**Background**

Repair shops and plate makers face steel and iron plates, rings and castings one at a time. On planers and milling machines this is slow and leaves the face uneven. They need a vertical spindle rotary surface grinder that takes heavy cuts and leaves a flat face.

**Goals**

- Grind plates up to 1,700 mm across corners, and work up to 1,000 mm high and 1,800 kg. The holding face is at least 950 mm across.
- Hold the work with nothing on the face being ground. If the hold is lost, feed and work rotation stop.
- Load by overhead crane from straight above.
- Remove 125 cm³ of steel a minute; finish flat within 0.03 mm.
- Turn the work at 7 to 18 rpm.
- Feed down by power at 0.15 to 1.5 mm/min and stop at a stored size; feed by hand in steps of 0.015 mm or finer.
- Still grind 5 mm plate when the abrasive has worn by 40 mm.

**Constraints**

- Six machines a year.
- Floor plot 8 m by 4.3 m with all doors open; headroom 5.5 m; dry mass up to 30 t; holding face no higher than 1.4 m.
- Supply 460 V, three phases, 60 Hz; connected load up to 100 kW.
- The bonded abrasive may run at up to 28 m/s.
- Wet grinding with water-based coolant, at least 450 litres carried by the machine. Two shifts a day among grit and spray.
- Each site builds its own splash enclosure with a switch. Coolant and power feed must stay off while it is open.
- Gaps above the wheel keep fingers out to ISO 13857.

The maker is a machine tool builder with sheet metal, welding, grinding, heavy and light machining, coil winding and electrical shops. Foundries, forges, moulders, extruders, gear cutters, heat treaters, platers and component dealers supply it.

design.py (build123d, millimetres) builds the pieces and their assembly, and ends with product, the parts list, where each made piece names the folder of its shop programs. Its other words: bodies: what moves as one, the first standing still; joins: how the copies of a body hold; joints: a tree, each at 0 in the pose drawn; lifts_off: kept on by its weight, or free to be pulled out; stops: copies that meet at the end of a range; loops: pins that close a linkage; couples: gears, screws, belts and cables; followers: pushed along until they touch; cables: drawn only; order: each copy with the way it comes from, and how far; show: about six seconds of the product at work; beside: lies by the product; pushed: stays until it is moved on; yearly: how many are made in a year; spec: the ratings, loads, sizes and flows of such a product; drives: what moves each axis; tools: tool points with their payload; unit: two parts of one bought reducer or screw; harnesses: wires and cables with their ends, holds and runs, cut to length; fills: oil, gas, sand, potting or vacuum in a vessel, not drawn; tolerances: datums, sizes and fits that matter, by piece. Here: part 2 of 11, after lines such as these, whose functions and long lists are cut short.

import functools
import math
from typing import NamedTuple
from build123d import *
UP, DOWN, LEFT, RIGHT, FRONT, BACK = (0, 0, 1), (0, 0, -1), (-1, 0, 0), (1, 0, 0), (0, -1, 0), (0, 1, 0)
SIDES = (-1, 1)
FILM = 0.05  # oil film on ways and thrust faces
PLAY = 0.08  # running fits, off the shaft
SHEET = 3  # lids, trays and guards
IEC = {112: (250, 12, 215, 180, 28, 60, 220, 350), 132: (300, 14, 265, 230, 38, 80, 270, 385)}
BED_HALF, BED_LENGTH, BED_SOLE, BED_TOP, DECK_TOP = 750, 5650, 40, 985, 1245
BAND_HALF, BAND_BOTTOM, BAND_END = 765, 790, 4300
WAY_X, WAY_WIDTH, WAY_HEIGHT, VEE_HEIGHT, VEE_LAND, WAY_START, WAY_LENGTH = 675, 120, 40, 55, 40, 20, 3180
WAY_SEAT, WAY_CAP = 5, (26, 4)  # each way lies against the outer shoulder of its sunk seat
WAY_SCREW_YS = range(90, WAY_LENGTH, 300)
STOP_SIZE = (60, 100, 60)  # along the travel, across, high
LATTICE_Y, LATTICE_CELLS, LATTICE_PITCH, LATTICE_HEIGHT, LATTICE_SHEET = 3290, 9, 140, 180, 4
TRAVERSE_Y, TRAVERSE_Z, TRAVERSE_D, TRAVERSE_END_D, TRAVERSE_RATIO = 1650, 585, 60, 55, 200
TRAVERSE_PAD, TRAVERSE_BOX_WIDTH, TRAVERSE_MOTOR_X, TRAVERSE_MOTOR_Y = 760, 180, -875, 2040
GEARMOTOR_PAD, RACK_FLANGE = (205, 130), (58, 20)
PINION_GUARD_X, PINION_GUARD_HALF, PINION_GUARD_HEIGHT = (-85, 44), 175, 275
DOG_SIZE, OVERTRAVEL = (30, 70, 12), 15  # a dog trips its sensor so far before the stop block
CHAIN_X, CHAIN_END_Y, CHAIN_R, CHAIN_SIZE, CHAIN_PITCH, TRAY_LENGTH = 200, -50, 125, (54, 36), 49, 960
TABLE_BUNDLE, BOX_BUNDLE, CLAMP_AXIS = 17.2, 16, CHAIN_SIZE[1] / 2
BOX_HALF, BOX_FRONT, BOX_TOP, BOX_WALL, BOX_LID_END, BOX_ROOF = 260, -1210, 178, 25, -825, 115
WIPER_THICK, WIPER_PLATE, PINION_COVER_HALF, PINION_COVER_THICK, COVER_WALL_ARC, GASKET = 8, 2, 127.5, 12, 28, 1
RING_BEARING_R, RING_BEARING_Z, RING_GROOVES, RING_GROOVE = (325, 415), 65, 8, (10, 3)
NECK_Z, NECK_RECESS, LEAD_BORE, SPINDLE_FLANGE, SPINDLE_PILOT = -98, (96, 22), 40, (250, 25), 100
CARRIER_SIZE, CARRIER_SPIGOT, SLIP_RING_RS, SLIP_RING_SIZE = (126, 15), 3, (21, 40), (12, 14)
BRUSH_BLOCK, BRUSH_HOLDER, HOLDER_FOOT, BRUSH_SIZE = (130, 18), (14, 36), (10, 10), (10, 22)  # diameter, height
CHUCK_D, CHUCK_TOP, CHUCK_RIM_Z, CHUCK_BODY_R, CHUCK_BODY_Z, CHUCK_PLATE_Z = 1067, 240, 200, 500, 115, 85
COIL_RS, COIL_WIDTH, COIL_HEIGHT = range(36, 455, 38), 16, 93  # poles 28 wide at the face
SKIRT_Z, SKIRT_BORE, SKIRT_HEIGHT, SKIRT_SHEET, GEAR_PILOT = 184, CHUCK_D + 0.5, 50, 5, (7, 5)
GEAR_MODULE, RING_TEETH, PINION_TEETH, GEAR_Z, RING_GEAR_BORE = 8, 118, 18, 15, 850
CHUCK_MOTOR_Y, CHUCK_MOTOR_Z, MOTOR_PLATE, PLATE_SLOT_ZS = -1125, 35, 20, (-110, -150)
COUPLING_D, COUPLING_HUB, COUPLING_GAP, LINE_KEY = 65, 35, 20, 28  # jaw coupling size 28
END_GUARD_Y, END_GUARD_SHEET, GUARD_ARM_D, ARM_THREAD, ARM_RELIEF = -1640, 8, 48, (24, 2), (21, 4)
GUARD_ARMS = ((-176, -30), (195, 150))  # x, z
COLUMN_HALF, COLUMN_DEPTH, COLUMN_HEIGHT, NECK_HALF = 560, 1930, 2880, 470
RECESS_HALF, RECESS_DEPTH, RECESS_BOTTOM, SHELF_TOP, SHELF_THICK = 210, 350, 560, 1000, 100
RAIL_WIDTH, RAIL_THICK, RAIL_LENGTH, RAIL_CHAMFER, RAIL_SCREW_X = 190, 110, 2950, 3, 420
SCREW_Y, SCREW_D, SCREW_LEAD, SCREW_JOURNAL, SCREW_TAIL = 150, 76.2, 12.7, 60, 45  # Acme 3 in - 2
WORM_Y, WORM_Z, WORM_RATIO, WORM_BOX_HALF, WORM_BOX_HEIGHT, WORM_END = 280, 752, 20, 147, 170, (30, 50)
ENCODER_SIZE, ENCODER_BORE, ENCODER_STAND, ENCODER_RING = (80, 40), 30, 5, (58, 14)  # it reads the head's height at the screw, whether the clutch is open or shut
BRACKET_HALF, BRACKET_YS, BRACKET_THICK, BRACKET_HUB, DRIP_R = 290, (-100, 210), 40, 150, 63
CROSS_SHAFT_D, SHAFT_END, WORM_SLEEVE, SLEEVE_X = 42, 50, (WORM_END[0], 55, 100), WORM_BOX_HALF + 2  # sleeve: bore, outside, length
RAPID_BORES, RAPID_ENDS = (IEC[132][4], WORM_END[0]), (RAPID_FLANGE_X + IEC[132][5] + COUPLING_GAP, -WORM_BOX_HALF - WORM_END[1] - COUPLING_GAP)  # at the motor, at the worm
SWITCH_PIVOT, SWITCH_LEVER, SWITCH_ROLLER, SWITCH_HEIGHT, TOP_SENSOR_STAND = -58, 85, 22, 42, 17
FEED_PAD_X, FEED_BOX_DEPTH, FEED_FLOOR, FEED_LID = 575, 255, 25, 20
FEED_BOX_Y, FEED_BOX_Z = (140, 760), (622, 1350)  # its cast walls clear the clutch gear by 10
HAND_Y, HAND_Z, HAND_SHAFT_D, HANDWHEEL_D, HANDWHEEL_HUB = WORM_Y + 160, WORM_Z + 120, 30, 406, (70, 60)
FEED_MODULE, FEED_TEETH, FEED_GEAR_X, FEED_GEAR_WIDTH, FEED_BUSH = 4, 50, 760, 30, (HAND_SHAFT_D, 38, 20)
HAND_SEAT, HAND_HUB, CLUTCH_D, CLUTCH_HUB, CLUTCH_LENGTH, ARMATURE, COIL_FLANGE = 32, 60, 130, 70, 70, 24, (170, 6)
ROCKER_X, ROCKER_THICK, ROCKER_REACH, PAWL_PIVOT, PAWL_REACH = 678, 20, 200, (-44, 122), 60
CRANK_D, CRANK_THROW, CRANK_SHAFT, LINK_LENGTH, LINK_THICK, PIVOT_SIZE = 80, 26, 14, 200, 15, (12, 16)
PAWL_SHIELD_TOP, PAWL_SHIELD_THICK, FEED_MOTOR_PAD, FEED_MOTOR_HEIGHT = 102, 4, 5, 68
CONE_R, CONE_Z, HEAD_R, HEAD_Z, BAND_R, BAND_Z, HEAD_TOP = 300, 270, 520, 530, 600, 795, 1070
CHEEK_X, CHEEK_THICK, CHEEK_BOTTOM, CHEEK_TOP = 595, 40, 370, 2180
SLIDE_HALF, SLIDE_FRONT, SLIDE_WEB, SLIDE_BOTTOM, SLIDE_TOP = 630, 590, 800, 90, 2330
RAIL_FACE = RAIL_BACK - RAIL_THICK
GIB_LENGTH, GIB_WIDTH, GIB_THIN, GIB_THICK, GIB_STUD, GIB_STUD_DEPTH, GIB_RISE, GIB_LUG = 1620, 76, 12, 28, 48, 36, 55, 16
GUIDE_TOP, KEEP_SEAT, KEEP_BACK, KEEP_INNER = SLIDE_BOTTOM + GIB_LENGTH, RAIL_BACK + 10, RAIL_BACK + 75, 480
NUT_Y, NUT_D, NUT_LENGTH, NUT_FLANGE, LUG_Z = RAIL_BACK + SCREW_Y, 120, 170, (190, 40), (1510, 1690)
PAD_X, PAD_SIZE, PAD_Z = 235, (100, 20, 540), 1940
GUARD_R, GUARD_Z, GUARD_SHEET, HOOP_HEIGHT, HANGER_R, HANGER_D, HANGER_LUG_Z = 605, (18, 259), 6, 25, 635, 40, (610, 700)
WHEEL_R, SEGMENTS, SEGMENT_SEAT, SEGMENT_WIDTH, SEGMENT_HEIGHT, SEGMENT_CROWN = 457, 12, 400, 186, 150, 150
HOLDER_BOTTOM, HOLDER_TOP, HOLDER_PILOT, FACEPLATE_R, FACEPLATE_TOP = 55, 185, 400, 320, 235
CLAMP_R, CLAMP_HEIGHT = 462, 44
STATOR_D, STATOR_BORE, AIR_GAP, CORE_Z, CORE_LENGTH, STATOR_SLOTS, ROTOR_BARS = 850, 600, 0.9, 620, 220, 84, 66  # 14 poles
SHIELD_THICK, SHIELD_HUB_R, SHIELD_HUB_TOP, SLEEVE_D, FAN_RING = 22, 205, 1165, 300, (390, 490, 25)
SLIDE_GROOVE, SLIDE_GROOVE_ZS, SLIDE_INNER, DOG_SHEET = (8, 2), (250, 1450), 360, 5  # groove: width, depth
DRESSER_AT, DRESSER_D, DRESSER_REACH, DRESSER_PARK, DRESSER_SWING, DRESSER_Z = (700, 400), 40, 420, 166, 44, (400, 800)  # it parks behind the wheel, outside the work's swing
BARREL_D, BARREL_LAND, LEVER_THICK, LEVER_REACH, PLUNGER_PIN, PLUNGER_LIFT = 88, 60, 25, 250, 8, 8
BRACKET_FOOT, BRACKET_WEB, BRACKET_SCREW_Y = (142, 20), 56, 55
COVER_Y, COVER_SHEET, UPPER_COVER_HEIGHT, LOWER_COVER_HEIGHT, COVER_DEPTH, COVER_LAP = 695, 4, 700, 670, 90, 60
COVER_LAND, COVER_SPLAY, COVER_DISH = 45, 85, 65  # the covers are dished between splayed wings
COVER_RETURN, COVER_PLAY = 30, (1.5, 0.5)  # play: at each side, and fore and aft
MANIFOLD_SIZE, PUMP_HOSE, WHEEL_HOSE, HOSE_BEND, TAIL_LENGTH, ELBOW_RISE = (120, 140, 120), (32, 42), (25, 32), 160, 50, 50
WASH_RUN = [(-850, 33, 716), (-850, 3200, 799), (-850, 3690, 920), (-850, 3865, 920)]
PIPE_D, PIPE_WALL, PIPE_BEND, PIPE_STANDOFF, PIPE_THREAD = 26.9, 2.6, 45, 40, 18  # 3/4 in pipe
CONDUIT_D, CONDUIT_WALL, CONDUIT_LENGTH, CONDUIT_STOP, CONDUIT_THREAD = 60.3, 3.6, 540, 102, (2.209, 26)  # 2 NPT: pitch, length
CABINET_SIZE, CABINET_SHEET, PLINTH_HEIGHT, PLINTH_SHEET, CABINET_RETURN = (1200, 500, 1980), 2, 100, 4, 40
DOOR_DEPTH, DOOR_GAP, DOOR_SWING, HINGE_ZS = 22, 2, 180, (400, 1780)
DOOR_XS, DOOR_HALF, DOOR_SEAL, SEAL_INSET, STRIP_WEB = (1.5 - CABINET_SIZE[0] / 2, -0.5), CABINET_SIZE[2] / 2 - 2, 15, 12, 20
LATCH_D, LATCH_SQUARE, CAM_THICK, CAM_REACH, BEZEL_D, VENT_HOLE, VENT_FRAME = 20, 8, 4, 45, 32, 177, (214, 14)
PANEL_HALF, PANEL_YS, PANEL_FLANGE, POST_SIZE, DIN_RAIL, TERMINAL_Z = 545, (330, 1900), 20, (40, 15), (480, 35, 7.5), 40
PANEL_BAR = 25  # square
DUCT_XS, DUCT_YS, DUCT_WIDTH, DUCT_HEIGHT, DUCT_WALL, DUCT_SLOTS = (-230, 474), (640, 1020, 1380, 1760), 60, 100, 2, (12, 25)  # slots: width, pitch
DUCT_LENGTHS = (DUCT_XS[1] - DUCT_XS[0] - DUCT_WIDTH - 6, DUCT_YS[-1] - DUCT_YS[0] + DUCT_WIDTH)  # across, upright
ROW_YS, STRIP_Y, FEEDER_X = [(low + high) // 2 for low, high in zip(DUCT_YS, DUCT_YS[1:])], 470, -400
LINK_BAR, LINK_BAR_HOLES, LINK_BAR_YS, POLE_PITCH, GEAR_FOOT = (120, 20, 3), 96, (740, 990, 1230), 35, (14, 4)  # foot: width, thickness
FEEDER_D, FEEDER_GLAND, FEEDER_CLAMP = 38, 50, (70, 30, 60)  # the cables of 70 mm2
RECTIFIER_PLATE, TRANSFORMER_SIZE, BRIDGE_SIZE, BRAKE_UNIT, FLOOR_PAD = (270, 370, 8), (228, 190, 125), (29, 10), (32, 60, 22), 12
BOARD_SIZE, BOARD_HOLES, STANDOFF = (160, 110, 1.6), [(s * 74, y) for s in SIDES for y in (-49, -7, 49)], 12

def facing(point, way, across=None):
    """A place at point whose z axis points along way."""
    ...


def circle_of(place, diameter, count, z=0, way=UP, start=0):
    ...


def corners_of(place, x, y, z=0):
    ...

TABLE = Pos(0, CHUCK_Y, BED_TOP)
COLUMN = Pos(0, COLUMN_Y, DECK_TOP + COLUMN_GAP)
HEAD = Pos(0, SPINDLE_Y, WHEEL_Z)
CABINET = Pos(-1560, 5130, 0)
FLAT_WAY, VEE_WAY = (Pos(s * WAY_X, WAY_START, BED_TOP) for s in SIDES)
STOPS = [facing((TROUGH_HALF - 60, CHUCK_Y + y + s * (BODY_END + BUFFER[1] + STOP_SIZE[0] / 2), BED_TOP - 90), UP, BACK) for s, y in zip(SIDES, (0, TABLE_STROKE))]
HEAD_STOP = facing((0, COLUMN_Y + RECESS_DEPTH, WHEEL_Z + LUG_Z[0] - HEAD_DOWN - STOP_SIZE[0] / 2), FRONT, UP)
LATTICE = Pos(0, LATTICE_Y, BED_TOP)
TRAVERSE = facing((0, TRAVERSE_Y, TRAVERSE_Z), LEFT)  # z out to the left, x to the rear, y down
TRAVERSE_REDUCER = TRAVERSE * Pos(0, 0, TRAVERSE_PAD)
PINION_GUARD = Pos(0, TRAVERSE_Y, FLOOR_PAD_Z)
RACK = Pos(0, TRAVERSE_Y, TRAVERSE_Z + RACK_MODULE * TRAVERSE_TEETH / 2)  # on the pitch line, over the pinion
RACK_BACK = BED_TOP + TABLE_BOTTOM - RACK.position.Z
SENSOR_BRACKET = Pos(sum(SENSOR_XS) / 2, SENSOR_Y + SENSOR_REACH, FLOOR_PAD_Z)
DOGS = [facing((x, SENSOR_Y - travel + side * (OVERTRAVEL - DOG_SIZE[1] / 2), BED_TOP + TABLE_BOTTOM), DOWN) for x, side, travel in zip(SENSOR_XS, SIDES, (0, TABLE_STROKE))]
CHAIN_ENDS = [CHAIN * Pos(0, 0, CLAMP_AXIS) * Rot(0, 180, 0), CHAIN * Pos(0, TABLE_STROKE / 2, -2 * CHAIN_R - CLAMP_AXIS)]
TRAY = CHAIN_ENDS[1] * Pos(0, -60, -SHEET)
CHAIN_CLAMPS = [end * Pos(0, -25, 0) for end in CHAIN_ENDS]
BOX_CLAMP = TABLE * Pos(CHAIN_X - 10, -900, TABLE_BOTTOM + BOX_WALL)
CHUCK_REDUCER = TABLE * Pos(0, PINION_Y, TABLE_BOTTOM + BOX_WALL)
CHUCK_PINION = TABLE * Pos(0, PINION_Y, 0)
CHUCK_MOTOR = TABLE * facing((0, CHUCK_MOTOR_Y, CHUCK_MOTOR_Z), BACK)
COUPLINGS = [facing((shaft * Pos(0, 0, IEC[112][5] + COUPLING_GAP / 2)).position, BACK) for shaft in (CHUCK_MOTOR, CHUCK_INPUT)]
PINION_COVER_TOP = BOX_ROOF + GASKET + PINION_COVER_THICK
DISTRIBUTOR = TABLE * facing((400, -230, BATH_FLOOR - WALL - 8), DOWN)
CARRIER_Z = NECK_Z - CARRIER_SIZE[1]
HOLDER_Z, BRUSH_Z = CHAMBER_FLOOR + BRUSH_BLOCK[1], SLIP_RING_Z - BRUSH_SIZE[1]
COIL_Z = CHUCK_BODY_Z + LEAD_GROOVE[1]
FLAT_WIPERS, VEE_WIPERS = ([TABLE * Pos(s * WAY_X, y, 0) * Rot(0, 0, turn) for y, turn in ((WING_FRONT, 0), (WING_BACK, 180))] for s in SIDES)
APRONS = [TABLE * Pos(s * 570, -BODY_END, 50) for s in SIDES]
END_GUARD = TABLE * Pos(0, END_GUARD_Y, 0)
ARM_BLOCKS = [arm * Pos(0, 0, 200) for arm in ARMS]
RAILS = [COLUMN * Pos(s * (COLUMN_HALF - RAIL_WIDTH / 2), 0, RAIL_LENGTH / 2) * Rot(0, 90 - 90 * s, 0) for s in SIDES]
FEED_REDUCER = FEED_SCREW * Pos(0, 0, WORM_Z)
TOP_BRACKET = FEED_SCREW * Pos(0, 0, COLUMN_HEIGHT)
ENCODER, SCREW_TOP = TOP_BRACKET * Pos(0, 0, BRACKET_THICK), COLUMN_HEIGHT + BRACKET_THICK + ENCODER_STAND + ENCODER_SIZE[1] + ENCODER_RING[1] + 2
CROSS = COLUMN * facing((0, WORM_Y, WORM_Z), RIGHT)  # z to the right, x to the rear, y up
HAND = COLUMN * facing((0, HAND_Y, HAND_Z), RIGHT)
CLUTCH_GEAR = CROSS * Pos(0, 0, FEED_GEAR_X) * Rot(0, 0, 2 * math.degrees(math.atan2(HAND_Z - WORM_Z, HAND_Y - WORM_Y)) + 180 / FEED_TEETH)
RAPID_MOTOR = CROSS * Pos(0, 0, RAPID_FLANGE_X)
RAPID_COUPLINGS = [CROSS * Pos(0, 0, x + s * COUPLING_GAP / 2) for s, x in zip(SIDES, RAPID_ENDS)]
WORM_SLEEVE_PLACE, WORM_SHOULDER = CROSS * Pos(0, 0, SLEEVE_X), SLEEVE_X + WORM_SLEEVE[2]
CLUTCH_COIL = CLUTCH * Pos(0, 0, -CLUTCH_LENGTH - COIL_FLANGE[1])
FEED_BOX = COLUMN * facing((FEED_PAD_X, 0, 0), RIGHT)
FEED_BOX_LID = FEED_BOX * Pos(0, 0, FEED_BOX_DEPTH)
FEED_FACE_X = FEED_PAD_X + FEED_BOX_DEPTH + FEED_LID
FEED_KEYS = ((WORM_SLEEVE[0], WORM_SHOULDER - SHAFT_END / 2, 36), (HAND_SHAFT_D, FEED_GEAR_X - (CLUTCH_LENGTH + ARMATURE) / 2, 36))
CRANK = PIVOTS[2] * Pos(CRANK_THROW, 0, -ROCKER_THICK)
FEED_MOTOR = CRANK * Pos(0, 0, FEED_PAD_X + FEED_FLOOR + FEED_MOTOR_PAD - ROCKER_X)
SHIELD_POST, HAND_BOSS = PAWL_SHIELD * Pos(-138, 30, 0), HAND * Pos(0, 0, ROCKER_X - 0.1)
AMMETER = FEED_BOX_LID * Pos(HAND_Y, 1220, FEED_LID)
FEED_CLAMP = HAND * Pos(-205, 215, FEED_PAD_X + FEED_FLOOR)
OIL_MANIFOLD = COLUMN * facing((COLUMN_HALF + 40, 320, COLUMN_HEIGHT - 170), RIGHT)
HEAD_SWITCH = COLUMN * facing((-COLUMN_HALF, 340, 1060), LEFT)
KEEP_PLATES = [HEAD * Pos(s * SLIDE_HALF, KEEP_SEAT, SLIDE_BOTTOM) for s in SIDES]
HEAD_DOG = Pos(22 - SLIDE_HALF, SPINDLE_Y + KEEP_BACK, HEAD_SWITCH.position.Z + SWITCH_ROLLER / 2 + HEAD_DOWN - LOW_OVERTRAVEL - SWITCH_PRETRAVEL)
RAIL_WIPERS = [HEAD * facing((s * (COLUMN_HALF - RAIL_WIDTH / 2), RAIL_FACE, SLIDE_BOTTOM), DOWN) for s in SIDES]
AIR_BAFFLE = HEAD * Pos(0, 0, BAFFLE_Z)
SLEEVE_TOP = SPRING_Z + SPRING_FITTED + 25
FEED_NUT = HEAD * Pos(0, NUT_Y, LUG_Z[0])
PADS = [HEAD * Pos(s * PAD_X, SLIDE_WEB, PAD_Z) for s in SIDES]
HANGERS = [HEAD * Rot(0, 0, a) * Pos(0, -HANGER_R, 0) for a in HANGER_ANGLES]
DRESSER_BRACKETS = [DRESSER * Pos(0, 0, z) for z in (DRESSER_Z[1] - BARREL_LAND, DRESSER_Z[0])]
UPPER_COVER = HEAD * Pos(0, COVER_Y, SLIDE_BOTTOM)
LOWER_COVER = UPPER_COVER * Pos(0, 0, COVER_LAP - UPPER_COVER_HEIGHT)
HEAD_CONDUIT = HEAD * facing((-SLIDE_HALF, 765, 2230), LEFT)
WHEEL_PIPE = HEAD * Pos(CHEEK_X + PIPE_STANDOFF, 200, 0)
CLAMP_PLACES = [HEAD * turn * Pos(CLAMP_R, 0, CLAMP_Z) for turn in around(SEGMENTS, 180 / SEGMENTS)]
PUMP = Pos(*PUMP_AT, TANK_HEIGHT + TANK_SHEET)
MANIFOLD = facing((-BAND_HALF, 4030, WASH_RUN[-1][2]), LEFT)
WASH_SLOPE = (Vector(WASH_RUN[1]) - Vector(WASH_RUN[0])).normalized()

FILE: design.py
PIPE_STAYS = [facing(Vector(WASH_RUN[0]) + WASH_SLOPE * run, LEFT, WASH_SLOPE) * Pos(0, 0, WASH_RUN[0][0] + BAND_HALF + 10) for run in (1390, 3000)]
WALL_PIPES = [Pos(-BED_HALF - PIPE_STANDOFF, y, z) for y, z in ((1390, 660), (1700, 400))]
SADDLES = [pipe * facing((PIPE_STANDOFF, 0, -140), LEFT) for pipe in WALL_PIPES] + [WHEEL_PIPE * facing((-PIPE_STANDOFF, 0, z), RIGHT) for z in (500, 1100)]
HINGES = [[CABINET * Pos(s * (CABINET_SIZE[0] / 2 + 10), CABINET_SIZE[1] + DOOR_GAP + DOOR_DEPTH + 10, z) * Rot(0, 90 - 90 * s, 0) for z in HINGE_ZS] for s in SIDES]
DOORS = [CABINET * Pos(s * CABINET_SIZE[0] / 2, CABINET_SIZE[1] + DOOR_GAP, PLINTH_HEIGHT + CABINET_SIZE[2] / 2) * Rot(0, 90 - 90 * s, 0) for s in SIDES]
CABINET_TOP, DOOR_SKIN = PLINTH_HEIGHT + CABINET_SIZE[2], DOOR_DEPTH - CABINET_SHEET
PANEL = CABINET * facing((0, CABINET_SHEET + PANEL_BAR + SHEET, 0), BACK, LEFT)
PANEL_BARS = [PANEL * Pos(s * (PANEL_HALF - 25), 0, -SHEET) for s in SIDES]
WALL_POSTS = [CABINET * facing((s * (CABINET_SIZE[0] / 2 - CABINET_SHEET - POST_SIZE[1]), 420, 1300), (-s, 0, 0)) for s in SIDES]
DOOR_POSTS = [door * facing((-90, DOOR_SKIN - POST_SIZE[1], 0), FRONT) for door in DOORS]
LATCHES = [DOORS[1] * facing((DOOR_XS[0] + 80, DOOR_DEPTH, s * (CABINET_SIZE[2] / 2 - CABINET_RETURN - 25)), BACK, RIGHT) for s in SIDES]  # unlocked
CAM_Z = -DOOR_DEPTH - DOOR_GAP - CABINET_SHEET
VENTS = [CABINET * facing((s * CABINET_SIZE[0] / 2, 310, z), (s, 0, 0)) for s, z in zip(SIDES, (600, 1850))]  # the fan low, the outlet high
DIN_RAILS = [PANEL * Pos(x, y, 0) for x, y in zip((50, 190, 50), ROW_YS)]
CROSS_DUCTS = [PANEL * Pos(sum(DUCT_XS) / 2, y, 0) for y in DUCT_YS]
UPRIGHT_DUCTS = [PANEL * Pos(x, (DUCT_YS[0] + DUCT_YS[-1]) / 2, 0) * Rot(0, 0, side * 90) for side, x in zip(SIDES, DUCT_XS)]
PANEL_STRIPS, FEEDER_STRIP = [PANEL * Pos(x, STRIP_Y, 0) for x in (-150, 115, 380)], PANEL * Pos(FEEDER_X + 30, 1750, 0)
LINK_BARS = [PANEL * Pos(FEEDER_X + k * POLE_PITCH, y, TERMINAL_Z) for y in LINK_BAR_YS for k in (-1, 0, 1)]
CURRENT_TRANSFORMER = PANEL * Pos(FEEDER_X, LINK_BAR_YS[1], 0)


def phases(name, poles=("L1", "L2", "L3")):
    return [f"{name} {pole}" for pole in poles]


def motor_leads(name):
    return phases(name, "UVW")


class Gear(NamedTuple):
    """Bought switchgear on the mounting plate, with the nets at its terminals. In the wheel's feeder it is screwed on, and joined by bars where it has no wires."""
    what: str
    kilograms: float
    size: tuple
    x: float
    y: float
    pitch: float
    top: list = ()
    bottom: list = ()
    control: list = ()
    knob: bool = False
    screwed: bool = False

    @property
    def place(self):
        return PANEL * Pos(self.x, self.y, 0)


BUTTONS = ("WHEEL ON", "WHEEL OFF", "CHUCK ON", "MAGNET ON", "MAGNET OFF", "COOLANT", "HEAD UP", "HEAD DOWN", "FEED ON", "SPEED SET", "FEED SET")
STATION_NETS = ("+24V", "0V", *BUTTONS)
# The three stop buttons lie in series, on two channels; the reset button closes the relay's check loop from CHECK 3 to CHECK 4.
REAR_STOP_NETS = ("STOP 11", "STOP 12", "STOP 21", "STOP 22")
JOG_NETS = ("+24V", "CHUCK JOG", "STOP 12", "STOP 13", "STOP 22", "STOP 23")
TRAVEL_NETS = ("JOG IN", "JOG OUT", "SET SIZE", "STOP 13", "STOP 14", "STOP 23", "STOP 24", "CHECK 3", "CHECK 4")
MAGNET_NETS = ("HOLD", "RELEASE", "0V", "LOGIC 24V", "MAGNET OK")
# Each branch: its amps, the range of its breaker, and the net that is wired to it; a comb joins the last three breakers.
# The first three stay live after an emergency stop. Supply and magnet have fuses of their own, so no fault of a drive frees the work.
BRANCHES = {"Supply": (0.7, "1 to 1.6", "SERVICE"), "Magnet": (1.3, "1.6 to 2.5", "SERVICE"), "Chuck": (7, "7 to 10", "BRANCH"),
            "Head": (6.5, "5.5 to 8", None), "Table": (3, "2.8 to 4", None), "Pump": (1.6, "1.4 to 2", "DRIVES")}
BREAKER_SIZE, BREAKER_POLES, COMB_PITCH, COMB_XS, COMB_PIN = (45, 97, 90), 14, 54, (40, 260), (5, 10, 2)
COMB_SEAT = Pos(0, BREAKER_SIZE[1] / 2, TERMINAL_Z + 18)
COMBED = ("Head", "Table", "Pump")
SWITCHGEAR = {
    "Earth bar": Gear("earth terminal bar, 70 mm2 and 10 x 25 mm2", 0.4, (110, 40, 60), -345, 400, 10, bottom=("PE", "PE"), screwed=True),
    "Isolator": Gear("load-break switch 200 A 600 V, 3 poles, with shaft", 2.2, (140, 130, 110), FEEDER_X, 640, POLE_PITCH, bottom=phases("WORKS"), control=phases("LINE"), screwed=True),
    "Wheel fuses": Gear("fuse switch NH00 690 V with 3 fuses 160 A aM", 1.3, (106, 180, 95), FEEDER_X, 865, POLE_PITCH, screwed=True),
    "Line contactor": Gear("contactor 150 A 460 V, coil 24 V 5 W, with mirror contact", 3.6, (120, 170, 170), FEEDER_X, 1110, POLE_PITCH,
                           control=("DELAYED", "0V", "CHECK 1", "CHECK 2"), screwed=True),
    "Soft starter": Gear("soft starter 75 kW 460 V 145 A with DC brake, overload and thermistor relay", 7, (160, 300, 200), FEEDER_X, 1415, POLE_PITCH, top=motor_leads("WHEEL"),
                         control=("LOGIC 24V", "0V", "WHEEL RUN", "WHEEL OK", "PTC 1", "PTC 2"), screwed=True),
    "Inverter": Gear("inverter 4 kW 460 V 9 A with filter and safe torque off", 2.4, (110, 200, 170), 368, ROW_YS[0], 12, [*phases("CHUCK"), "PE"], motor_leads("CHUCK"),
                     ("SAFE 24V", "0V", "CHUCK RUN", "CHUCK SPEED", "CHUCK OK"), screwed=True),
    "Service fuses": Gear("fuse holder 10 x 38, 690 V, with 3 fuses 10 A gG", 0.2, (54, 80, 70), -160, ROW_YS[0], 18, phases("SERVICE"), phases("LINE")),
    "Branch fuses": Gear("fuse holder 10 x 38, 690 V, with 3 fuses 25 A gG", 0.2, (54, 80, 70), -96, ROW_YS[0], 18, phases("BRANCH"), phases("LINE")),
    "Drive contactor": Gear("contactor 32 A 460 V, coil 24 V 6 W, with mirror contact", 0.6, (45, 85, 105), -32, ROW_YS[0], 12, phases("BRANCH"), phases("DRIVES"), ("SAFE 24V", "0V", "CHECK 2", "CHECK 3")),
    **{f"{name} contactor": Gear("interlocked reversing contactor 12 A 460 V, coils 24 V 4 W", 0.7, (90, 80, 85), x, ROW_YS[0], 12, phases(name.upper()), motor_leads(name.upper()), (*coils, "0V"))
       for name, x, coils in (("Head", 55, ("RAISE", "LOWER")), ("Table", 163, ("RUN IN", "RUN OUT")))},
    "Pump contactor": Gear("contactor 7 A 460 V, coil 24 V 4 W", 0.3, (45, 70, 85), 250, ROW_YS[0], 12, phases("PUMP"), motor_leads("PUMP"), ("PUMP RUN", "0V")),
    **{f"{name} breaker": Gear(f"motor circuit breaker 460 V, {setting} A", 0.35, BREAKER_SIZE, COMB_XS[k // 3] + (k % 3 - 1) * COMB_PITCH, ROW_YS[1], BREAKER_POLES,
                               phases(source) if source else (), phases(name.upper()), knob=True) for k, (name, (_, setting, source)) in enumerate(BRANCHES.items())},
    "Controller": Gear("programmable controller 24 V 8 W, 24 inputs, 16 outputs 2 A in three groups, 2 analogue in and out, IO-Link port", 0.55, (160, 100, 75), -100, ROW_YS[2], 6,
                       ("LOGIC 24V", "0V", *BUTTONS, "JOG IN", "JOG OUT", "SET SIZE", "CHUCK JOG", "TABLE OUT", "TABLE IN", "HEIGHT", "HEAD LOW", "HEAD HIGH", "MAGNET OK", "WHEEL OK", "CHUCK OK", "GUARD SHUT"),
                       ("SAFE 24V", "RAISE", "LOWER", "RUN IN", "RUN OUT", "PUMP RUN", "WHEEL RUN", "CHUCK RUN", "LOAD 24V", "CLUTCH", "OIL", "LOGIC 24V", "HOLD", "RELEASE", "CHUCK SPEED", "FEED RATE")),
    "Safety relay": Gear("two-channel emergency stop relay 24 V 3 W with monitored reset, contacts 8 A, a delayed output for braking", 0.3, (45, 100, 115), 40, ROW_YS[2], 6,
                         ("LOGIC 24V", "STOP 11", "STOP 14", "STOP 21", "STOP 24", "LOAD 24V"), ("0V", "SAFE 24V", "DELAYED", "CHECK 1", "CHECK 4")),
    # LOGIC 24V feeds only controller, safety relay, line contactor, soft starter and chuck board: a fault in the field leaves magnet and brake alive.
    "Control fuses": Gear("electronic fuse 24 V, 2 A, 2 A and 8 A", 0.15, (36, 90, 95), 120, ROW_YS[2], 8, ("RAW 24V", "0V"), ("LOGIC 24V", "+24V", "LOAD 24V")),
    "Power supply": Gear("power supply 3 x 460 V to 24 V 20 A, minus earthed", 1.2, (70, 125, 125), 220, ROW_YS[2], 10, ("RAW 24V", "0V"), [*phases("SUPPLY"), "PE"]),
}
SCREWED_GEAR, CLIPPED_GEAR = ([name for name, unit in SWITCHGEAR.items() if unit.screwed == way] for way in (True, False))
ISOLATOR = SWITCHGEAR["Isolator"].place
HANDLE_Z = DOORS[1].position.Y + DOOR_DEPTH - PANEL.position.Y
ISOLATOR_HANDLE = ISOLATOR * Pos(0, 0, HANDLE_Z)


class Enclosure(NamedTuple):
    """A bought steel box: its back lies on z = 0 of place, and its lid at z = depth."""
    place: Location
    width: float
    height: float
    depth: float


JUNCTION_BOX = Enclosure(COLUMN * facing((-COLUMN_HALF, 745, 2200), LEFT), 300, 540, 200)
TERMINAL_BOX = Enclosure(facing((-BED_HALF, 4780, 1010), LEFT), 360, 520, 290)
RECTIFIER_BOX = Enclosure(facing((-1325, 3950, 630), FRONT), 380, 410, 200)
FLOOR_BOX = Enclosure(Pos(-1960, 225, 0) * Rot(0, 0, 42), 170, 270, 108)
STOP_BOX = Enclosure(COLUMN * facing((COLUMN_HALF, 1310, 400), RIGHT), 200, 300, 120)
BUTTON_BOX = Enclosure(facing((BAND_HALF, 2100, 880), RIGHT), 400, 200, 120)  # on the bed, where the operator sees wheel and work
JOG_BOX = Enclosure(END_GUARD * facing((-40, -END_GUARD_SHEET, 80), FRONT), 160, 200, 90)
LUBRICATOR = Pos(-BED_HALF - 150, 4720, TERMINAL_BOX.place.position.Z + TERMINAL_BOX.height / 2)
RECTIFIER_ARM = Pos(-BED_HALF, RECTIFIER_BOX.place.position.Y, RECTIFIER_BOX.place.position.Z - 10)
BOX_SHEET = 2
TERMINAL_GLAND = TERMINAL_BOX.place * Pos(-60, 190, BOX_SHEET)
TERMINAL_STRIPS = [TERMINAL_BOX.place * Pos(x, y, BOX_SHEET) * Rot(0, 0, turn) for x, y, turn in ((-24, -170, 0), (90, 0, -90))]  # table and column
TERMINALS, TERMINAL_PITCH, TERMINAL_SIZE = 36, 6, (48, 46)
AUXILIARY_STRIP, AUXILIARY_TERMINALS = TERMINAL_BOX.place * Pos(-135, 0, BOX_SHEET) * Rot(0, 0, -90), 12  # traverse motor, pump and lubricator
LUBRICATOR_LEAD = LUBRICATOR * facing((0, -80, 0), DOWN)
LUBRICATOR_OUTLETS = [LUBRICATOR * facing((60, s * 100, 30), (0, s, 0)) for s in SIDES]
# The glands of the column's cables and of the wheel's hose: place, thread, bore
GLANDS = {"Column": (TERMINAL_BOX.place * Pos(90, 205, BOX_SHEET), 40, 23), "Feed box": (FEED_BOX * Pos(HAND_Y + 110, HAND_Z + 390, FEED_FLOOR), 25, 13),
          "Auxiliary": (TERMINAL_BOX.place * Pos(-130, 205, BOX_SHEET), 25, 16.5), "Control": (TERMINAL_BOX.place * Pos(15, 205, BOX_SHEET), 25, 16.5),
          "Station": (BUTTON_BOX.place * Pos(0, -65, BOX_SHEET), 25, 16.5), "Stop": (STOP_BOX.place * Pos(0, -115, BOX_SHEET), 16, 6), "Roof": (COLUMN * Pos(-220, 500, COLUMN_HEIGHT), 16, 6),
          "Switch": (HEAD_SWITCH * Pos(170, 0, 0), 16, 6), "Hose": (COLUMN * facing((COLUMN_HALF, 560, 1980), RIGHT), 50, WHEEL_HOSE[1])}
RAPID_FITTING, RAPID_CONDUIT = COLUMN * facing((-COLUMN_HALF, 265, 960), LEFT), (20, 14, 19.2)
HOSE_ENTRY = COLUMN * facing((-670, 570, 120), LEFT)
JOG_SOCKET = JOG_BOX.place * facing((-50, JOG_BOX.height / 2, JOG_BOX.depth / 2), BACK)
# The wheel motor's leads run from the stator through two flexible conduits to the junction box.
LEAD_CONDUIT, MAIN_CONDUIT, TRUNK_CONDUIT = (50, 40, 48), (63, 46, 61), (40, 28, 37.5)  # the fitting's thread, bore, outside
LEAD_BOSS, LEAD_WAY_Z = HEAD * Rot(0, 0, 135) * Pos(640, 0, HEAD_TOP), -175
EARTH_BOSS = (22, 6)  # on the stator's rib next to the leads' way, spot-faced and left bare
FRAME_EARTH = HEAD * Rot(0, 0, 120) * Pos(439, 0, CORE_Z + CORE_LENGTH + EARTH_BOSS[1])
CONDUIT = HEAD_CONDUIT * facing((0, CONDUIT_STOP, 50), BACK)
LEAD_FITTINGS = [LEAD_BOSS, HEAD_CONDUIT * facing((0, -100, 50), FRONT)]
BOX_FITTING, PIPE_FITTING = JUNCTION_BOX.place * facing((80, JUNCTION_BOX.height / 2, 140), BACK), CONDUIT * Pos(0, 0, CONDUIT_LENGTH)
POWER_STRIP, POWER_TERMINALS, POWER_PITCH, POWER_SIZE = JUNCTION_BOX.place * Pos(0, -70, BOX_SHEET), 4, 20, (72, 82)
POWER_SPAN, PARTITION, SIGNAL_PAIR = 120, (3, 90, 92), Pos(45, 0, 0)  # the thermistors have two small terminals behind a partition
# The works' cable comes up through the cabinet's floor; the wheel's leaves by its roof, and hangs over to the column.
FEEDER_GLANDS = [*(CABINET * Pos(450, 130, z) for z in (PLINTH_HEIGHT + CABINET_SHEET, CABINET_TOP)), JUNCTION_BOX.place * facing((JUNCTION_BOX.width / 2, -215, 80), RIGHT)]
FEEDER_STAY = COLUMN * facing((-COLUMN_HALF, 1750, 1950), LEFT) * Rot(0, 0, -15)
# Flexible conduits: for power and for signals from the cabinet to the terminal box, and to rectifier, pump, traverse motor and floor box.
SMALL_CONDUIT, FLOOR_CONDUIT = (25, 21, 28.5), (32, 25, 33.5)
SIDE_ENTRIES = [CABINET * facing((CABINET_SIZE[0] / 2, 380, z), RIGHT) for z in (460, 360, 260)]
BOX_ENTRIES = [TERMINAL_BOX.place * facing((x, TERMINAL_BOX.height / 2, 225), BACK) for x in (100, -20)]
TRUNK_FITTINGS = [*SIDE_ENTRIES[:2], *BOX_ENTRIES]
RECTIFIER_FITTINGS = [SIDE_ENTRIES[2], RECTIFIER_BOX.place * facing((140, -RECTIFIER_BOX.height / 2, 80), FRONT)]
FLOOR_FITTING = FLOOR_BOX.place * facing((FLOOR_BOX.width / 2, 85, 52), RIGHT)
TRAVERSE_FITTING = facing((-BED_HALF, 1960, 300), LEFT)
TRAVERSE_LEAD, BRAKE_LEAD = TRAVERSE_REDUCER * facing((245, 80, 165), BACK), TRAVERSE_REDUCER * Pos(245, -55, TRAVERSE_BOX_WIDTH + 30)
RISER, RISER_RUN = Pos(-670, 3700, DECK_TOP), [(0, 0, -PIPE_THREAD), (0, 0, 163), (-130, 0, 163)]
RISER_COUPLING, PUMP_LEAD = RISER * facing(RISER_RUN[-1], LEFT), PUMP * Pos(-105, 0, 720)
BRAKE_RECTIFIER, FLOOR_POST = FLOOR_BOX.place * Pos(-20, -60, FLOOR_PAD), FLOOR_BOX.place * Pos(-45, 85, 20)
CHASSIS = RECTIFIER_BOX.place * Pos(0, 0, BOX_SHEET + RECTIFIER_PLATE[2])
TRANSFORMER, BRIDGE, BOARD = CHASSIS * Pos(0, 85, 0), CHASSIS * Pos(105, -60, 0), CHASSIS * Pos(-50, -120, STANDOFF)
BOARD_POSTS = [BOARD * Pos(x, y, 0) for x, y in BOARD_HOLES]


class Screws(NamedTuple):
    """A set of like screws. Each place lies on the outer face of what is clamped, which is grip thick; the head is sunk below it."""
    kind: str
    d: int
    length: int
    grip: float
    places: list
    sunk: float = 0


CAP, HEX, SET, FLUSH = "ISO4762", "ISO4017", "ISO4026", "ISO10642"
SCREW_KINDS = {CAP: "Cap screw", HEX: "Hexagon screw", SET: "Set screw", FLUSH: "Countersunk screw"}
FLUSH_HEAD = 2.24  # diameters across
M5_WASHER, M6_WASHER = (5.3, 15, 1.2), (6.4, 12, 1.6)  # ISO 7093, ISO 7089
# d: pitch, clearance hole, cap head, its socket, hexagon across flats, hexagon head's height, nut's height
METRIC = {
    3: (0.5, 3.2, 5.5, 2.5, 5.5, 2, 2.4), 5: (0.8, 5.5, 8.5, 4, 8, 3.5, 4.7), 6: (1, 6.6, 10, 5, 10, 4, 5.2), 8: (1.25, 9, 13, 6, 13, 5.3, 6.8),
    10: (1.5, 11, 16, 8, 16, 6.4, 8.4), 12: (1.75, 13.5, 18, 10, 18, 7.5, 10.8), 16: (2, 17.5, 24, 14, 24, 10, 14.8),
    20: (2.5, 22, 30, 17, 30, 12.5, 18), 24: (3, 26, 36, 19, 36, 15, 21.5), 48: (5, 52, 72, 36, 75, 30, 38),
}
# DIN 6885, for shafts up to d: width, height, depth in the shaft, depth in the hub
KEYS = {17: (5, 5, 3, 2.3), 30: (8, 7, 4, 3.3), 38: (10, 8, 5, 3.3), 44: (12, 8, 5, 3.3), 50: (14, 9, 5.5, 3.8), 58: (16, 10, 6, 4.3), 65: (18, 11, 7, 4.4), 150: (36, 20, 12, 8.4)}

FIXED_BOXES = (JUNCTION_BOX, TERMINAL_BOX, RECTIFIER_BOX, BUTTON_BOX, JOG_BOX, STOP_BOX)
FEED_MIDDLE = Pos(sum(FEED_BOX_Y) / 2, sum(FEED_BOX_Z) / 2, 0)
FEED_HALF = ((FEED_BOX_Y[1] - FEED_BOX_Y[0]) / 2, (FEED_BOX_Z[1] - FEED_BOX_Z[0]) / 2)

SCREWS = {
    "Flat way screw": Screws(CAP, 16, 50, WAY_HEIGHT + WAY_SEAT, [FLAT_WAY * Pos(0, y, WAY_HEIGHT) for y in WAY_SCREW_YS], 21),
    "Vee way screw": Screws(CAP, 16, 70, VEE_HEIGHT + WAY_SEAT, [VEE_WAY * Pos(0, y, VEE_HEIGHT) for y in WAY_SCREW_YS], 21),
    "Table stop screw": Screws(CAP, 16, 70, STOP_SIZE[2], [stop * Pos(0, s * 28, STOP_SIZE[2]) for stop in STOPS for s in SIDES], 18),
    "Head stop screw": Screws(CAP, 16, 70, STOP_SIZE[2], [HEAD_STOP * Pos(0, s * 28, STOP_SIZE[2]) for s in SIDES], 18),
    "Lattice screw": Screws(CAP, 10, 20, LATTICE_SHEET, [LATTICE * Pos(x, -30, LATTICE_SHEET) for x in range(-560, 561, 280)]),
    "Gearmotor screw": Screws(CAP, 12, 40, 20, corners_of(TRAVERSE_REDUCER, 178, 105, 20)),
    "Traverse set screw": Screws(SET, 12, 25, 0, [TRAVERSE * facing((0, (PLAY - TRAVERSE_D) / 2 - 25, 50), FRONT)]),
    "Pinion guard screw": Screws(CAP, 8, 16, SHEET, corners_of(PINION_GUARD * Pos(-15, 0, SHEET), 35, PINION_GUARD_HALF + 24)),
    "Sensor bracket screw": Screws(CAP, 8, 16, SHEET, [SENSOR_BRACKET * Pos(s * 35, 0, SHEET) for s in SIDES]),
    "Tray screw": Screws(CAP, 6, 16, SHEET, [TRAY * Pos(s * 33, TRAY_LENGTH - 30, SHEET) for s in SIDES]),
    "Chain end screw": Screws(CAP, 6, 16, 4, [CHAIN_ENDS[0] * Pos(s * 13, 25, 4) for s in SIDES]),
    "Chain anchor screw": Screws(CAP, 6, 20, 4 + SHEET, [CHAIN_ENDS[1] * Pos(s * 13, 25, 4) for s in SIDES]),
    "Table clamp screw": Screws(CAP, 6, 50, 2 * CLAMP_AXIS, [clamp * Pos(s * 18, 0, 2 * CLAMP_AXIS) for clamp in (CHAIN_CLAMPS[0], BOX_CLAMP) for s in SIDES]),
    "Tray clamp screw": Screws(CAP, 6, 50, 2 * CLAMP_AXIS + SHEET, [CHAIN_CLAMPS[1] * Pos(s * 18, 0, 2 * CLAMP_AXIS) for s in SIDES]),
    "Terminal strip screw": Screws(CAP, 5, 12, BOX_SHEET + 1, [strip * Pos(s * (count * TERMINAL_PITCH / 2 + 12), 0, 1)
                                                               for strip, count in zip([*TERMINAL_STRIPS, AUXILIARY_STRIP], (TERMINALS, TERMINALS, AUXILIARY_TERMINALS)) for s in SIDES]),
    "Power strip screw": Screws(CAP, 5, 12, BOX_SHEET + 1, [POWER_STRIP * Pos(s * (POWER_SPAN / 2 + 12), 0, 1) for s in SIDES]),
    "Rack screw": Screws(CAP, 12, 40, RACK_FLANGE[1], [RACK * facing((s * 43, y, RACK_BACK - RACK_FLANGE[1]), DOWN) for s in SIDES for y in range(-1465, 36, 250)]),
    "Dog screw": Screws(FLUSH, 6, 25, DOG_SIZE[2], [dog * Pos(0, s * 20, DOG_SIZE[2]) for dog in DOGS for s in SIDES]),
    "Distributor screw": Screws(CAP, 6, 35, 25, [DISTRIBUTOR * Pos(s * 38, 0, 25) for s in SIDES]),
    "Ring bearing screw": Screws(CAP, 8, 20, CHUCK_PLATE_Z - FILM - RING_BEARING_Z, circle_of(TABLE, sum(RING_BEARING_R), RING_GROOVES, CHUCK_PLATE_Z - FILM, UP, 180 / RING_GROOVES), 12),
    "Brush block screw": Screws(CAP, 6, 35, BRUSH_BLOCK[1] + M6_WASHER[2], circle_of(TABLE, 105, 2, HOLDER_Z + M6_WASHER[2], UP, 50)),
    "Carrier screw": Screws(CAP, 5, 25, CARRIER_SIZE[1], circle_of(TABLE, 113, 3, CARRIER_Z, DOWN)),
    "Slip ring screw": Screws(CAP, 5, 25, CARRIER_SIZE[1] + CARRIER_SPIGOT, [p for k, r in enumerate(SLIP_RING_RS) for p in circle_of(TABLE, 2 * r, 3, NECK_Z + CARRIER_SPIGOT, UP, 180 * k)]),
    "Earth contact screw": Screws(CAP, 5, 25, CARRIER_SIZE[1] + CARRIER_SPIGOT, [TABLE * Pos(0, 0, NECK_Z + CARRIER_SPIGOT)]),
    "Chuck earth screw": Screws(CAP, 5, 10, 0, [TABLE * facing((0, 0, COIL_Z), DOWN)]),
    "Chuck reducer screw": Screws(CAP, 12, 40, BOX_WALL, corners_of(CHUCK_REDUCER * facing((0, 0, -BOX_WALL), DOWN), 100, 80)),

    "Pinion cover screw": Screws(CAP, 8, 25, PINION_COVER_THICK + GASKET, corners_of(CHUCK_PINION * Pos(0, -45, PINION_COVER_TOP), 112, 45)),
    "Motor plate screw": Screws(CAP, 12, 40, MOTOR_PLATE, corners_of(TABLE * facing((0, CHUCK_MOTOR_Y, -30), FRONT), 215, 115)),
    "Chuck motor screw": Screws(HEX, 12, 35, IEC[112][1], circle_of(CHUCK_MOTOR, IEC[112][2], 4, -IEC[112][1], DOWN, 45)),
    "Line shaft set screw": Screws(SET, 8, 16, 0, [hub * facing((0, -IEC[112][4] / 2 - 16, s * (COUPLING_GAP + COUPLING_HUB) / 2), FRONT) for hub in COUPLINGS for s in SIDES]),
    "Drive lid screw": Screws(CAP, 8, 16, SHEET, [TABLE * Pos(s * (BOX_HALF - BOX_WALL / 2), BOX_FRONT + y, BOX_TOP + SHEET) for s in SIDES for y in (30, 190, 350)]),
    "Arm block set screw": Screws(SET, 10, 40, 0, [block * facing((GUARD_ARM_D / 2 + 40, 0, 0), RIGHT) for block in ARM_BLOCKS]),
    "End guard screw": Screws(CAP, 16, 50, END_GUARD_SHEET, [END_GUARD * facing((x, -END_GUARD_SHEET, z), FRONT) for x, z in GUARD_ARMS]),
    "Wiper screw": Screws(CAP, 6, 20, WIPER_THICK + WIPER_PLATE, [wiper * facing((s * 45, -WIPER_THICK - WIPER_PLATE, 66), FRONT) for wiper in FLAT_WIPERS + VEE_WIPERS for s in SIDES]),
    "Apron screw": Screws(CAP, 8, 16, SHEET, [apron * facing((-s * x, -SHEET, 20), FRONT) for s, apron in zip(SIDES, APRONS) for x in (25, 60)]),
    "Chuck plate screw": Screws(CAP, 10, 35, 30, [p for k in (3, 6) for p in circle_of(TABLE, COIL_RS[k] + COIL_RS[k + 1], 8, CHUCK_PLATE_Z, DOWN)], 11),
    "Chuck rim screw": Screws(CAP, 10, 35, 30, circle_of(TABLE, 965, 16, CHUCK_PLATE_Z, DOWN), 11),
    "Skirt screw": Screws(FLUSH, 6, 25, SKIRT_SHEET, circle_of(TABLE, SKIRT_BORE + 2 * SKIRT_SHEET, 12, CHUCK_RIM_Z + 18, RIGHT, 15)),
    "Ring gear screw": Screws(CAP, 12, 70, CHUCK_PLATE_Z - GEAR_Z, circle_of(TABLE, 886, 12, GEAR_Z, DOWN), 18),
    "Chuck spindle screw": Screws(CAP, 12, 30, SPINDLE_FLANGE[1], circle_of(TABLE, 215, 6, CHUCK_PLATE_Z - SPINDLE_FLANGE[1], DOWN), 13),
    "Rail screw": Screws(CAP, 20, 120, RAIL_THICK, [rail * facing((RAIL_SCREW_X - COLUMN_HALF + RAIL_WIDTH / 2, -RAIL_THICK, z), FRONT) for rail in RAILS for z in range(-1375, 1376, 250)], 22),
    "Feed reducer screw": Screws(CAP, 12, 40, 20, corners_of(FEED_REDUCER * facing((0, RECESS_DEPTH - SCREW_Y - 20, 0), FRONT), 178, 62)),
    "Top bracket screw": Screws(CAP, 20, 80, BRACKET_THICK, corners_of(TOP_BRACKET * Pos(0, 55, BRACKET_THICK), 255, 115)),
    "Encoder screw": Screws(CAP, 5, 10, 1, [ENCODER * Pos(s * (ENCODER_SIZE[0] / 2 + 15), 0, 1) for s in SIDES]),
        "Encoder ring screw": Screws(CAP, 5, 16, 30, [ENCODER * facing((22, 30, ENCODER_STAND + ENCODER_SIZE[1] + (ENCODER_RING[1] + 1) / 2), BACK)], 24),
    "Rapid motor screw": Screws(HEX, 12, 35, IEC[132][1], circle_of(RAPID_MOTOR, IEC[132][2], 4, -IEC[132][1], DOWN, 45)),
    "Cross shaft set screw": Screws(SET, 8, 10, 0, [WORM_SLEEVE_PLACE * facing((-WORM_END[0] / 2 - 10, 0, SHAFT_END / 2), LEFT)]),
    "Rapid coupling set screw": Screws(SET, 8, 10, 0, [hub * facing((-d / 2 - 10, 0, s * (COUPLING_GAP + COUPLING_HUB) / 2), LEFT) for hub, d in zip(RAPID_COUPLINGS, RAPID_BORES) for s in SIDES]),
    "Clutch rotor set screw": Screws(SET, 8, 16, 0, [CROSS * facing((0, HAND_SHAFT_D / 2 + 16, FEED_KEYS[1][1] + 7), BACK)]),
    "Hand gear set screw": Screws(SET, 8, 16, 0, [HAND * facing((0, HAND_SEAT / 2 + 16, FEED_GEAR_X + FEED_GEAR_WIDTH + 20), BACK)]),
    "Feed box screw": Screws(CAP, 16, 50, FEED_FLOOR, corners_of(FEED_BOX * FEED_MIDDLE, FEED_HALF[0] - 54, FEED_HALF[1] - 44, FEED_FLOOR), 3),
    "Clutch coil screw": Screws(CAP, 6, 20, COIL_FLANGE[1], circle_of(CLUTCH_COIL, 152, 4, COIL_FLANGE[1], UP, 45)),
    "Clutch gear screw": Screws(CAP, 8, 45, FEED_GEAR_WIDTH, circle_of(CLUTCH_GEAR, 100, 4, FEED_GEAR_WIDTH)),
    "Feed motor screw": Screws(CAP, 6, 20, 8, corners_of(FEED_MOTOR, 66, 22, 8)),
    "Crank set screw": Screws(SET, 6, 25, 0, [CRANK * facing((0, -CRANK_SHAFT / 2 - 25, ROCKER_THICK / 2), FRONT)]),
    "Pawl shield screw": Screws(CAP, 8, 20, PAWL_SHIELD_THICK, [SHIELD_POST * Pos(0, s * 16, PAWL_SHIELD_THICK) for s in SIDES]),
    "Feed clamp screw": Screws(CAP, 6, 50, 2 * CLAMP_AXIS, [FEED_CLAMP * Pos(s * 18, 0, 2 * CLAMP_AXIS) for s in SIDES]),
    "Feed lid screw": Screws(CAP, 10, 35, FEED_LID, [FEED_BOX_LID * FEED_MIDDLE * Pos(s * (FEED_HALF[0] - 13), y, FEED_LID) for s in SIDES for y in (-300, -100, 100, 300)]),
    "Ammeter screw": Screws(CAP, 5, 16, 8, corners_of(AMMETER, 53, 53, 8)),
    "Dial set screw": Screws(SET, 8, 16, 0, [HAND * facing((0, HAND_SHAFT_D / 2 - PLAY / 2 + 16, FEED_FACE_X + 32), BACK)]),
    "Handwheel set screw": Screws(SET, 8, 16, 0, [HAND * facing((0, HAND_SHAFT_D / 2 - PLAY / 2 + 16, FEED_FACE_X + 56), BACK)]),
    "Oil manifold screw": Screws(CAP, 6, 50, 30, [OIL_MANIFOLD * Pos(s * 15, 0, 30) for s in SIDES]),
    "Head switch screw": Screws(CAP, 5, 50, SWITCH_HEIGHT, corners_of(HEAD_SWITCH, 30, 15, SWITCH_HEIGHT)),
    "Head dog screw": Screws(CAP, 8, 20, DOG_SHEET, [HEAD_DOG * facing((0, DOG_SHEET, z), BACK) for z in (32, 56)]),
    "Rail wiper screw": Screws(CAP, 6, 20, WIPER_THICK + WIPER_PLATE, [wiper * Pos(s * 60, 20, WIPER_THICK + WIPER_PLATE) for wiper in RAIL_WIPERS for s in SIDES]),
    "Keep screw": Screws(CAP, 20, 80, KEEP_BACK - KEEP_SEAT, [plate * facing((-s * 23, KEEP_BACK - KEEP_SEAT, z), BACK) for s, plate in zip(SIDES, KEEP_PLATES) for z in range(75, GIB_LENGTH, 210)], 22),
    "Slide plug screw": Screws(CAP, 10, 20, 0, [HEAD * facing((SLIDE_HALF, RAIL_FACE + y, GUIDE_TOP - drop), RIGHT) for y, drop in ((20, 50), (70, 140))]),
    "Feed nut screw": Screws(CAP, 12, 150, LUG_Z[1] - LUG_Z[0], circle_of(FEED_NUT, 156, 4, LUG_Z[1] - LUG_Z[0], UP, 45), 55),
    "Pad screw": Screws(HEX, 24, 55, PAD_SIZE[1], [pad * facing((0, -PAD_SIZE[1], s * 215), FRONT) for pad in PADS for s in SIDES]),
    "Shield screw": Screws(CAP, 16, 50, SHIELD_THICK, circle_of(HEAD, 1040, 12, HEAD_TOP + SHIELD_THICK, UP, 15)),
    "Fan screw": Screws(CAP, 8, 45, 25, circle_of(HEAD, 425, 6, CORE_Z + CORE_LENGTH + 25, UP, 15)),
    "Air baffle screw": Screws(CAP, 6, 16, SHEET, circle_of(AIR_BAFFLE, 940, 6, SHEET)),
    "Lower cap screw": Screws(CAP, 12, 40, 25, circle_of(HEAD, 400, 8, CONE_Z - 25, DOWN, 22.5), 13),
    "Upper cap screw": Screws(CAP, 8, 25, 12, circle_of(HEAD, 288, 6, SLEEVE_TOP + 12)),
    "Holder screw": Screws(CAP, 20, 80, HOLDER_TOP - SEGMENT_HEIGHT, circle_of(HEAD, 540, 8, SEGMENT_HEIGHT, DOWN)),
    "Clamp screw": Screws(CAP, 20, 80, CLAMP_R - SEGMENT_SEAT - 10, [clamp * facing((0, 0, 0), RIGHT) for clamp in CLAMP_PLACES]),
    "Hanger screw": Screws(HEX, 12, 35, 0, [hanger * facing((0, -HANGER_D / 2 - 35, sum(HANGER_LUG_Z) / 2), FRONT) for hanger in HANGERS]),
    "Dresser screw": Screws(CAP, 12, 40, BRACKET_FOOT[1], [bracket * facing((CHEEK_X + BRACKET_FOOT[1] - DRESSER_AT[0], side * BRACKET_SCREW_Y, BARREL_LAND / 2), RIGHT)
                                                           for bracket in DRESSER_BRACKETS for side in SIDES]),
    "Cover screw": Screws(CAP, 10, 20, COVER_SHEET, [UPPER_COVER * facing((x, COVER_DISH - 35, -COVER_SHEET), DOWN) for x in range(-400, 401, 200)]),
    "Cover guide screw": Screws(CAP, 8, 16, 0, [LOWER_COVER * facing((s * (SLIDE_HALF - COVER_SHEET - COVER_PLAY[0]), COVER_DEPTH / 2, -30), (s, 0, 0)) for s in SIDES]),
    "Conduit body screw": Screws(CAP, 8, 20, 8, [HEAD_CONDUIT * Pos(-62, s * 50, 8) for s in SIDES]),
    "Saddle screw": Screws(CAP, 6, 16, 3, [saddle * Pos(s * 32, 0, 3) for saddle in SADDLES for s in SIDES]),
    "Pump screw": Screws(HEX, 8, 16, 12, circle_of(PUMP, 160, 4, 12, UP, 45)),
    "Manifold screw": Screws(CAP, 12, 150, MANIFOLD_SIZE[2], corners_of(MANIFOLD, 42, 52, MANIFOLD_SIZE[2])),
    "Stay screw": Screws(CAP, 10, 35, 15, [stay * Pos(0, s * 52, 15) for stay in PIPE_STAYS for s in SIDES]),
    "Rectifier arm screw": Screws(CAP, 12, 30, 10, corners_of(RECTIFIER_ARM * facing((-10, 90, 0), LEFT), 30, 90)),
    "Lubricator screw": Screws(CAP, 8, 16, BOX_SHEET, corners_of(LUBRICATOR * facing((0, 0, -BOX_SHEET), DOWN), 70, 60)),
    "Box screw": Screws(CAP, 8, 16, BOX_SHEET, [p for box in FIXED_BOXES for p in corners_of(box.place, box.width / 2 - 40, box.height / 4, BOX_SHEET)]),
    "Box lid screw": Screws(CAP, 5, 12, BOX_SHEET, [p for box in (*FIXED_BOXES, FLOOR_BOX) for p in corners_of(box.place, box.width / 2 - 11, box.height / 2 - 11, box.depth + BOX_SHEET)]),
    "Panel screw": Screws(HEX, 8, 16, SHEET, [bar * Pos(0, y, SHEET) for bar in PANEL_BARS for y in (PANEL_YS[0] + 30, sum(PANEL_YS) / 2, PANEL_YS[1] - 30)]),
    "Earth screw": Screws(HEX, 8, 12, 0, [*WALL_POSTS, *DOOR_POSTS, FLOOR_POST]),
    "Cam screw": Screws(CAP, 5, 12, CAM_THICK + M5_WASHER[2], [latch * facing((0, 0, CAM_Z - CAM_THICK - M5_WASHER[2]), DOWN) for latch in LATCHES]),
    "Vent screw": Screws(CAP, 5, 10, CABINET_SHEET, [p for vent in VENTS for p in corners_of(vent * facing((0, 0, -CABINET_SHEET), DOWN), 98, 98)]),
    "Panel rail screw": Screws(CAP, 5, 10, 1, [*(rail * Pos(x, 0, 1) for rail in DIN_RAILS for x in (-225, 0, 225)),
                                              *(strip * Pos(s * (TERMINALS * TERMINAL_PITCH / 2 + 12), 0, 1) for strip in PANEL_STRIPS for s in SIDES),
                                              *(FEEDER_STRIP * Pos(s * (POWER_SPAN / 2 + 12), 0, 1) for s in SIDES)]),
    "Duct screw": Screws(CAP, 5, 10, DUCT_WALL, [duct * Pos(k * (length / 2 - 50), 0, DUCT_WALL) for ducts, length in zip((CROSS_DUCTS, UPRIGHT_DUCTS), DUCT_LENGTHS) for duct in ducts for k in (-1, 0, 1)]),
    "Switchgear screw": Screws(CAP, 6, 10, GEAR_FOOT[1], [p for unit in SWITCHGEAR.values() if unit.screwed
                                                          for p in corners_of(unit.place, (unit.size[0] + GEAR_FOOT[0]) / 2, unit.size[1] / 2 - 10, GEAR_FOOT[1])]),
    "Link bar screw": Screws(CAP, 8, 16, LINK_BAR[2], [bar * Pos(0, s * LINK_BAR_HOLES / 2, LINK_BAR[2]) for bar in LINK_BARS for s in SIDES]),
    "Current transformer screw": Screws(CAP, 5, 10, GEAR_FOOT[1], [CURRENT_TRANSFORMER * Pos(s * 30, 0, GEAR_FOOT[1]) for s in SIDES]),
    "Feeder clamp screw": Screws(CAP, 6, 50, FEEDER_CLAMP[2], [FEEDER_STAY * Pos(s * 26, 0, FEEDER_CLAMP[2]) for s in SIDES], 20),
    "Chassis screw": Screws(CAP, 6, 20, RECTIFIER_PLATE[2] + BOX_SHEET, corners_of(CHASSIS, 125, 45)),
    "Transformer screw": Screws(CAP, 6, 10, SHEET, corners_of(TRANSFORMER, 90, TRANSFORMER_SIZE[1] / 2 - 8, SHEET)),
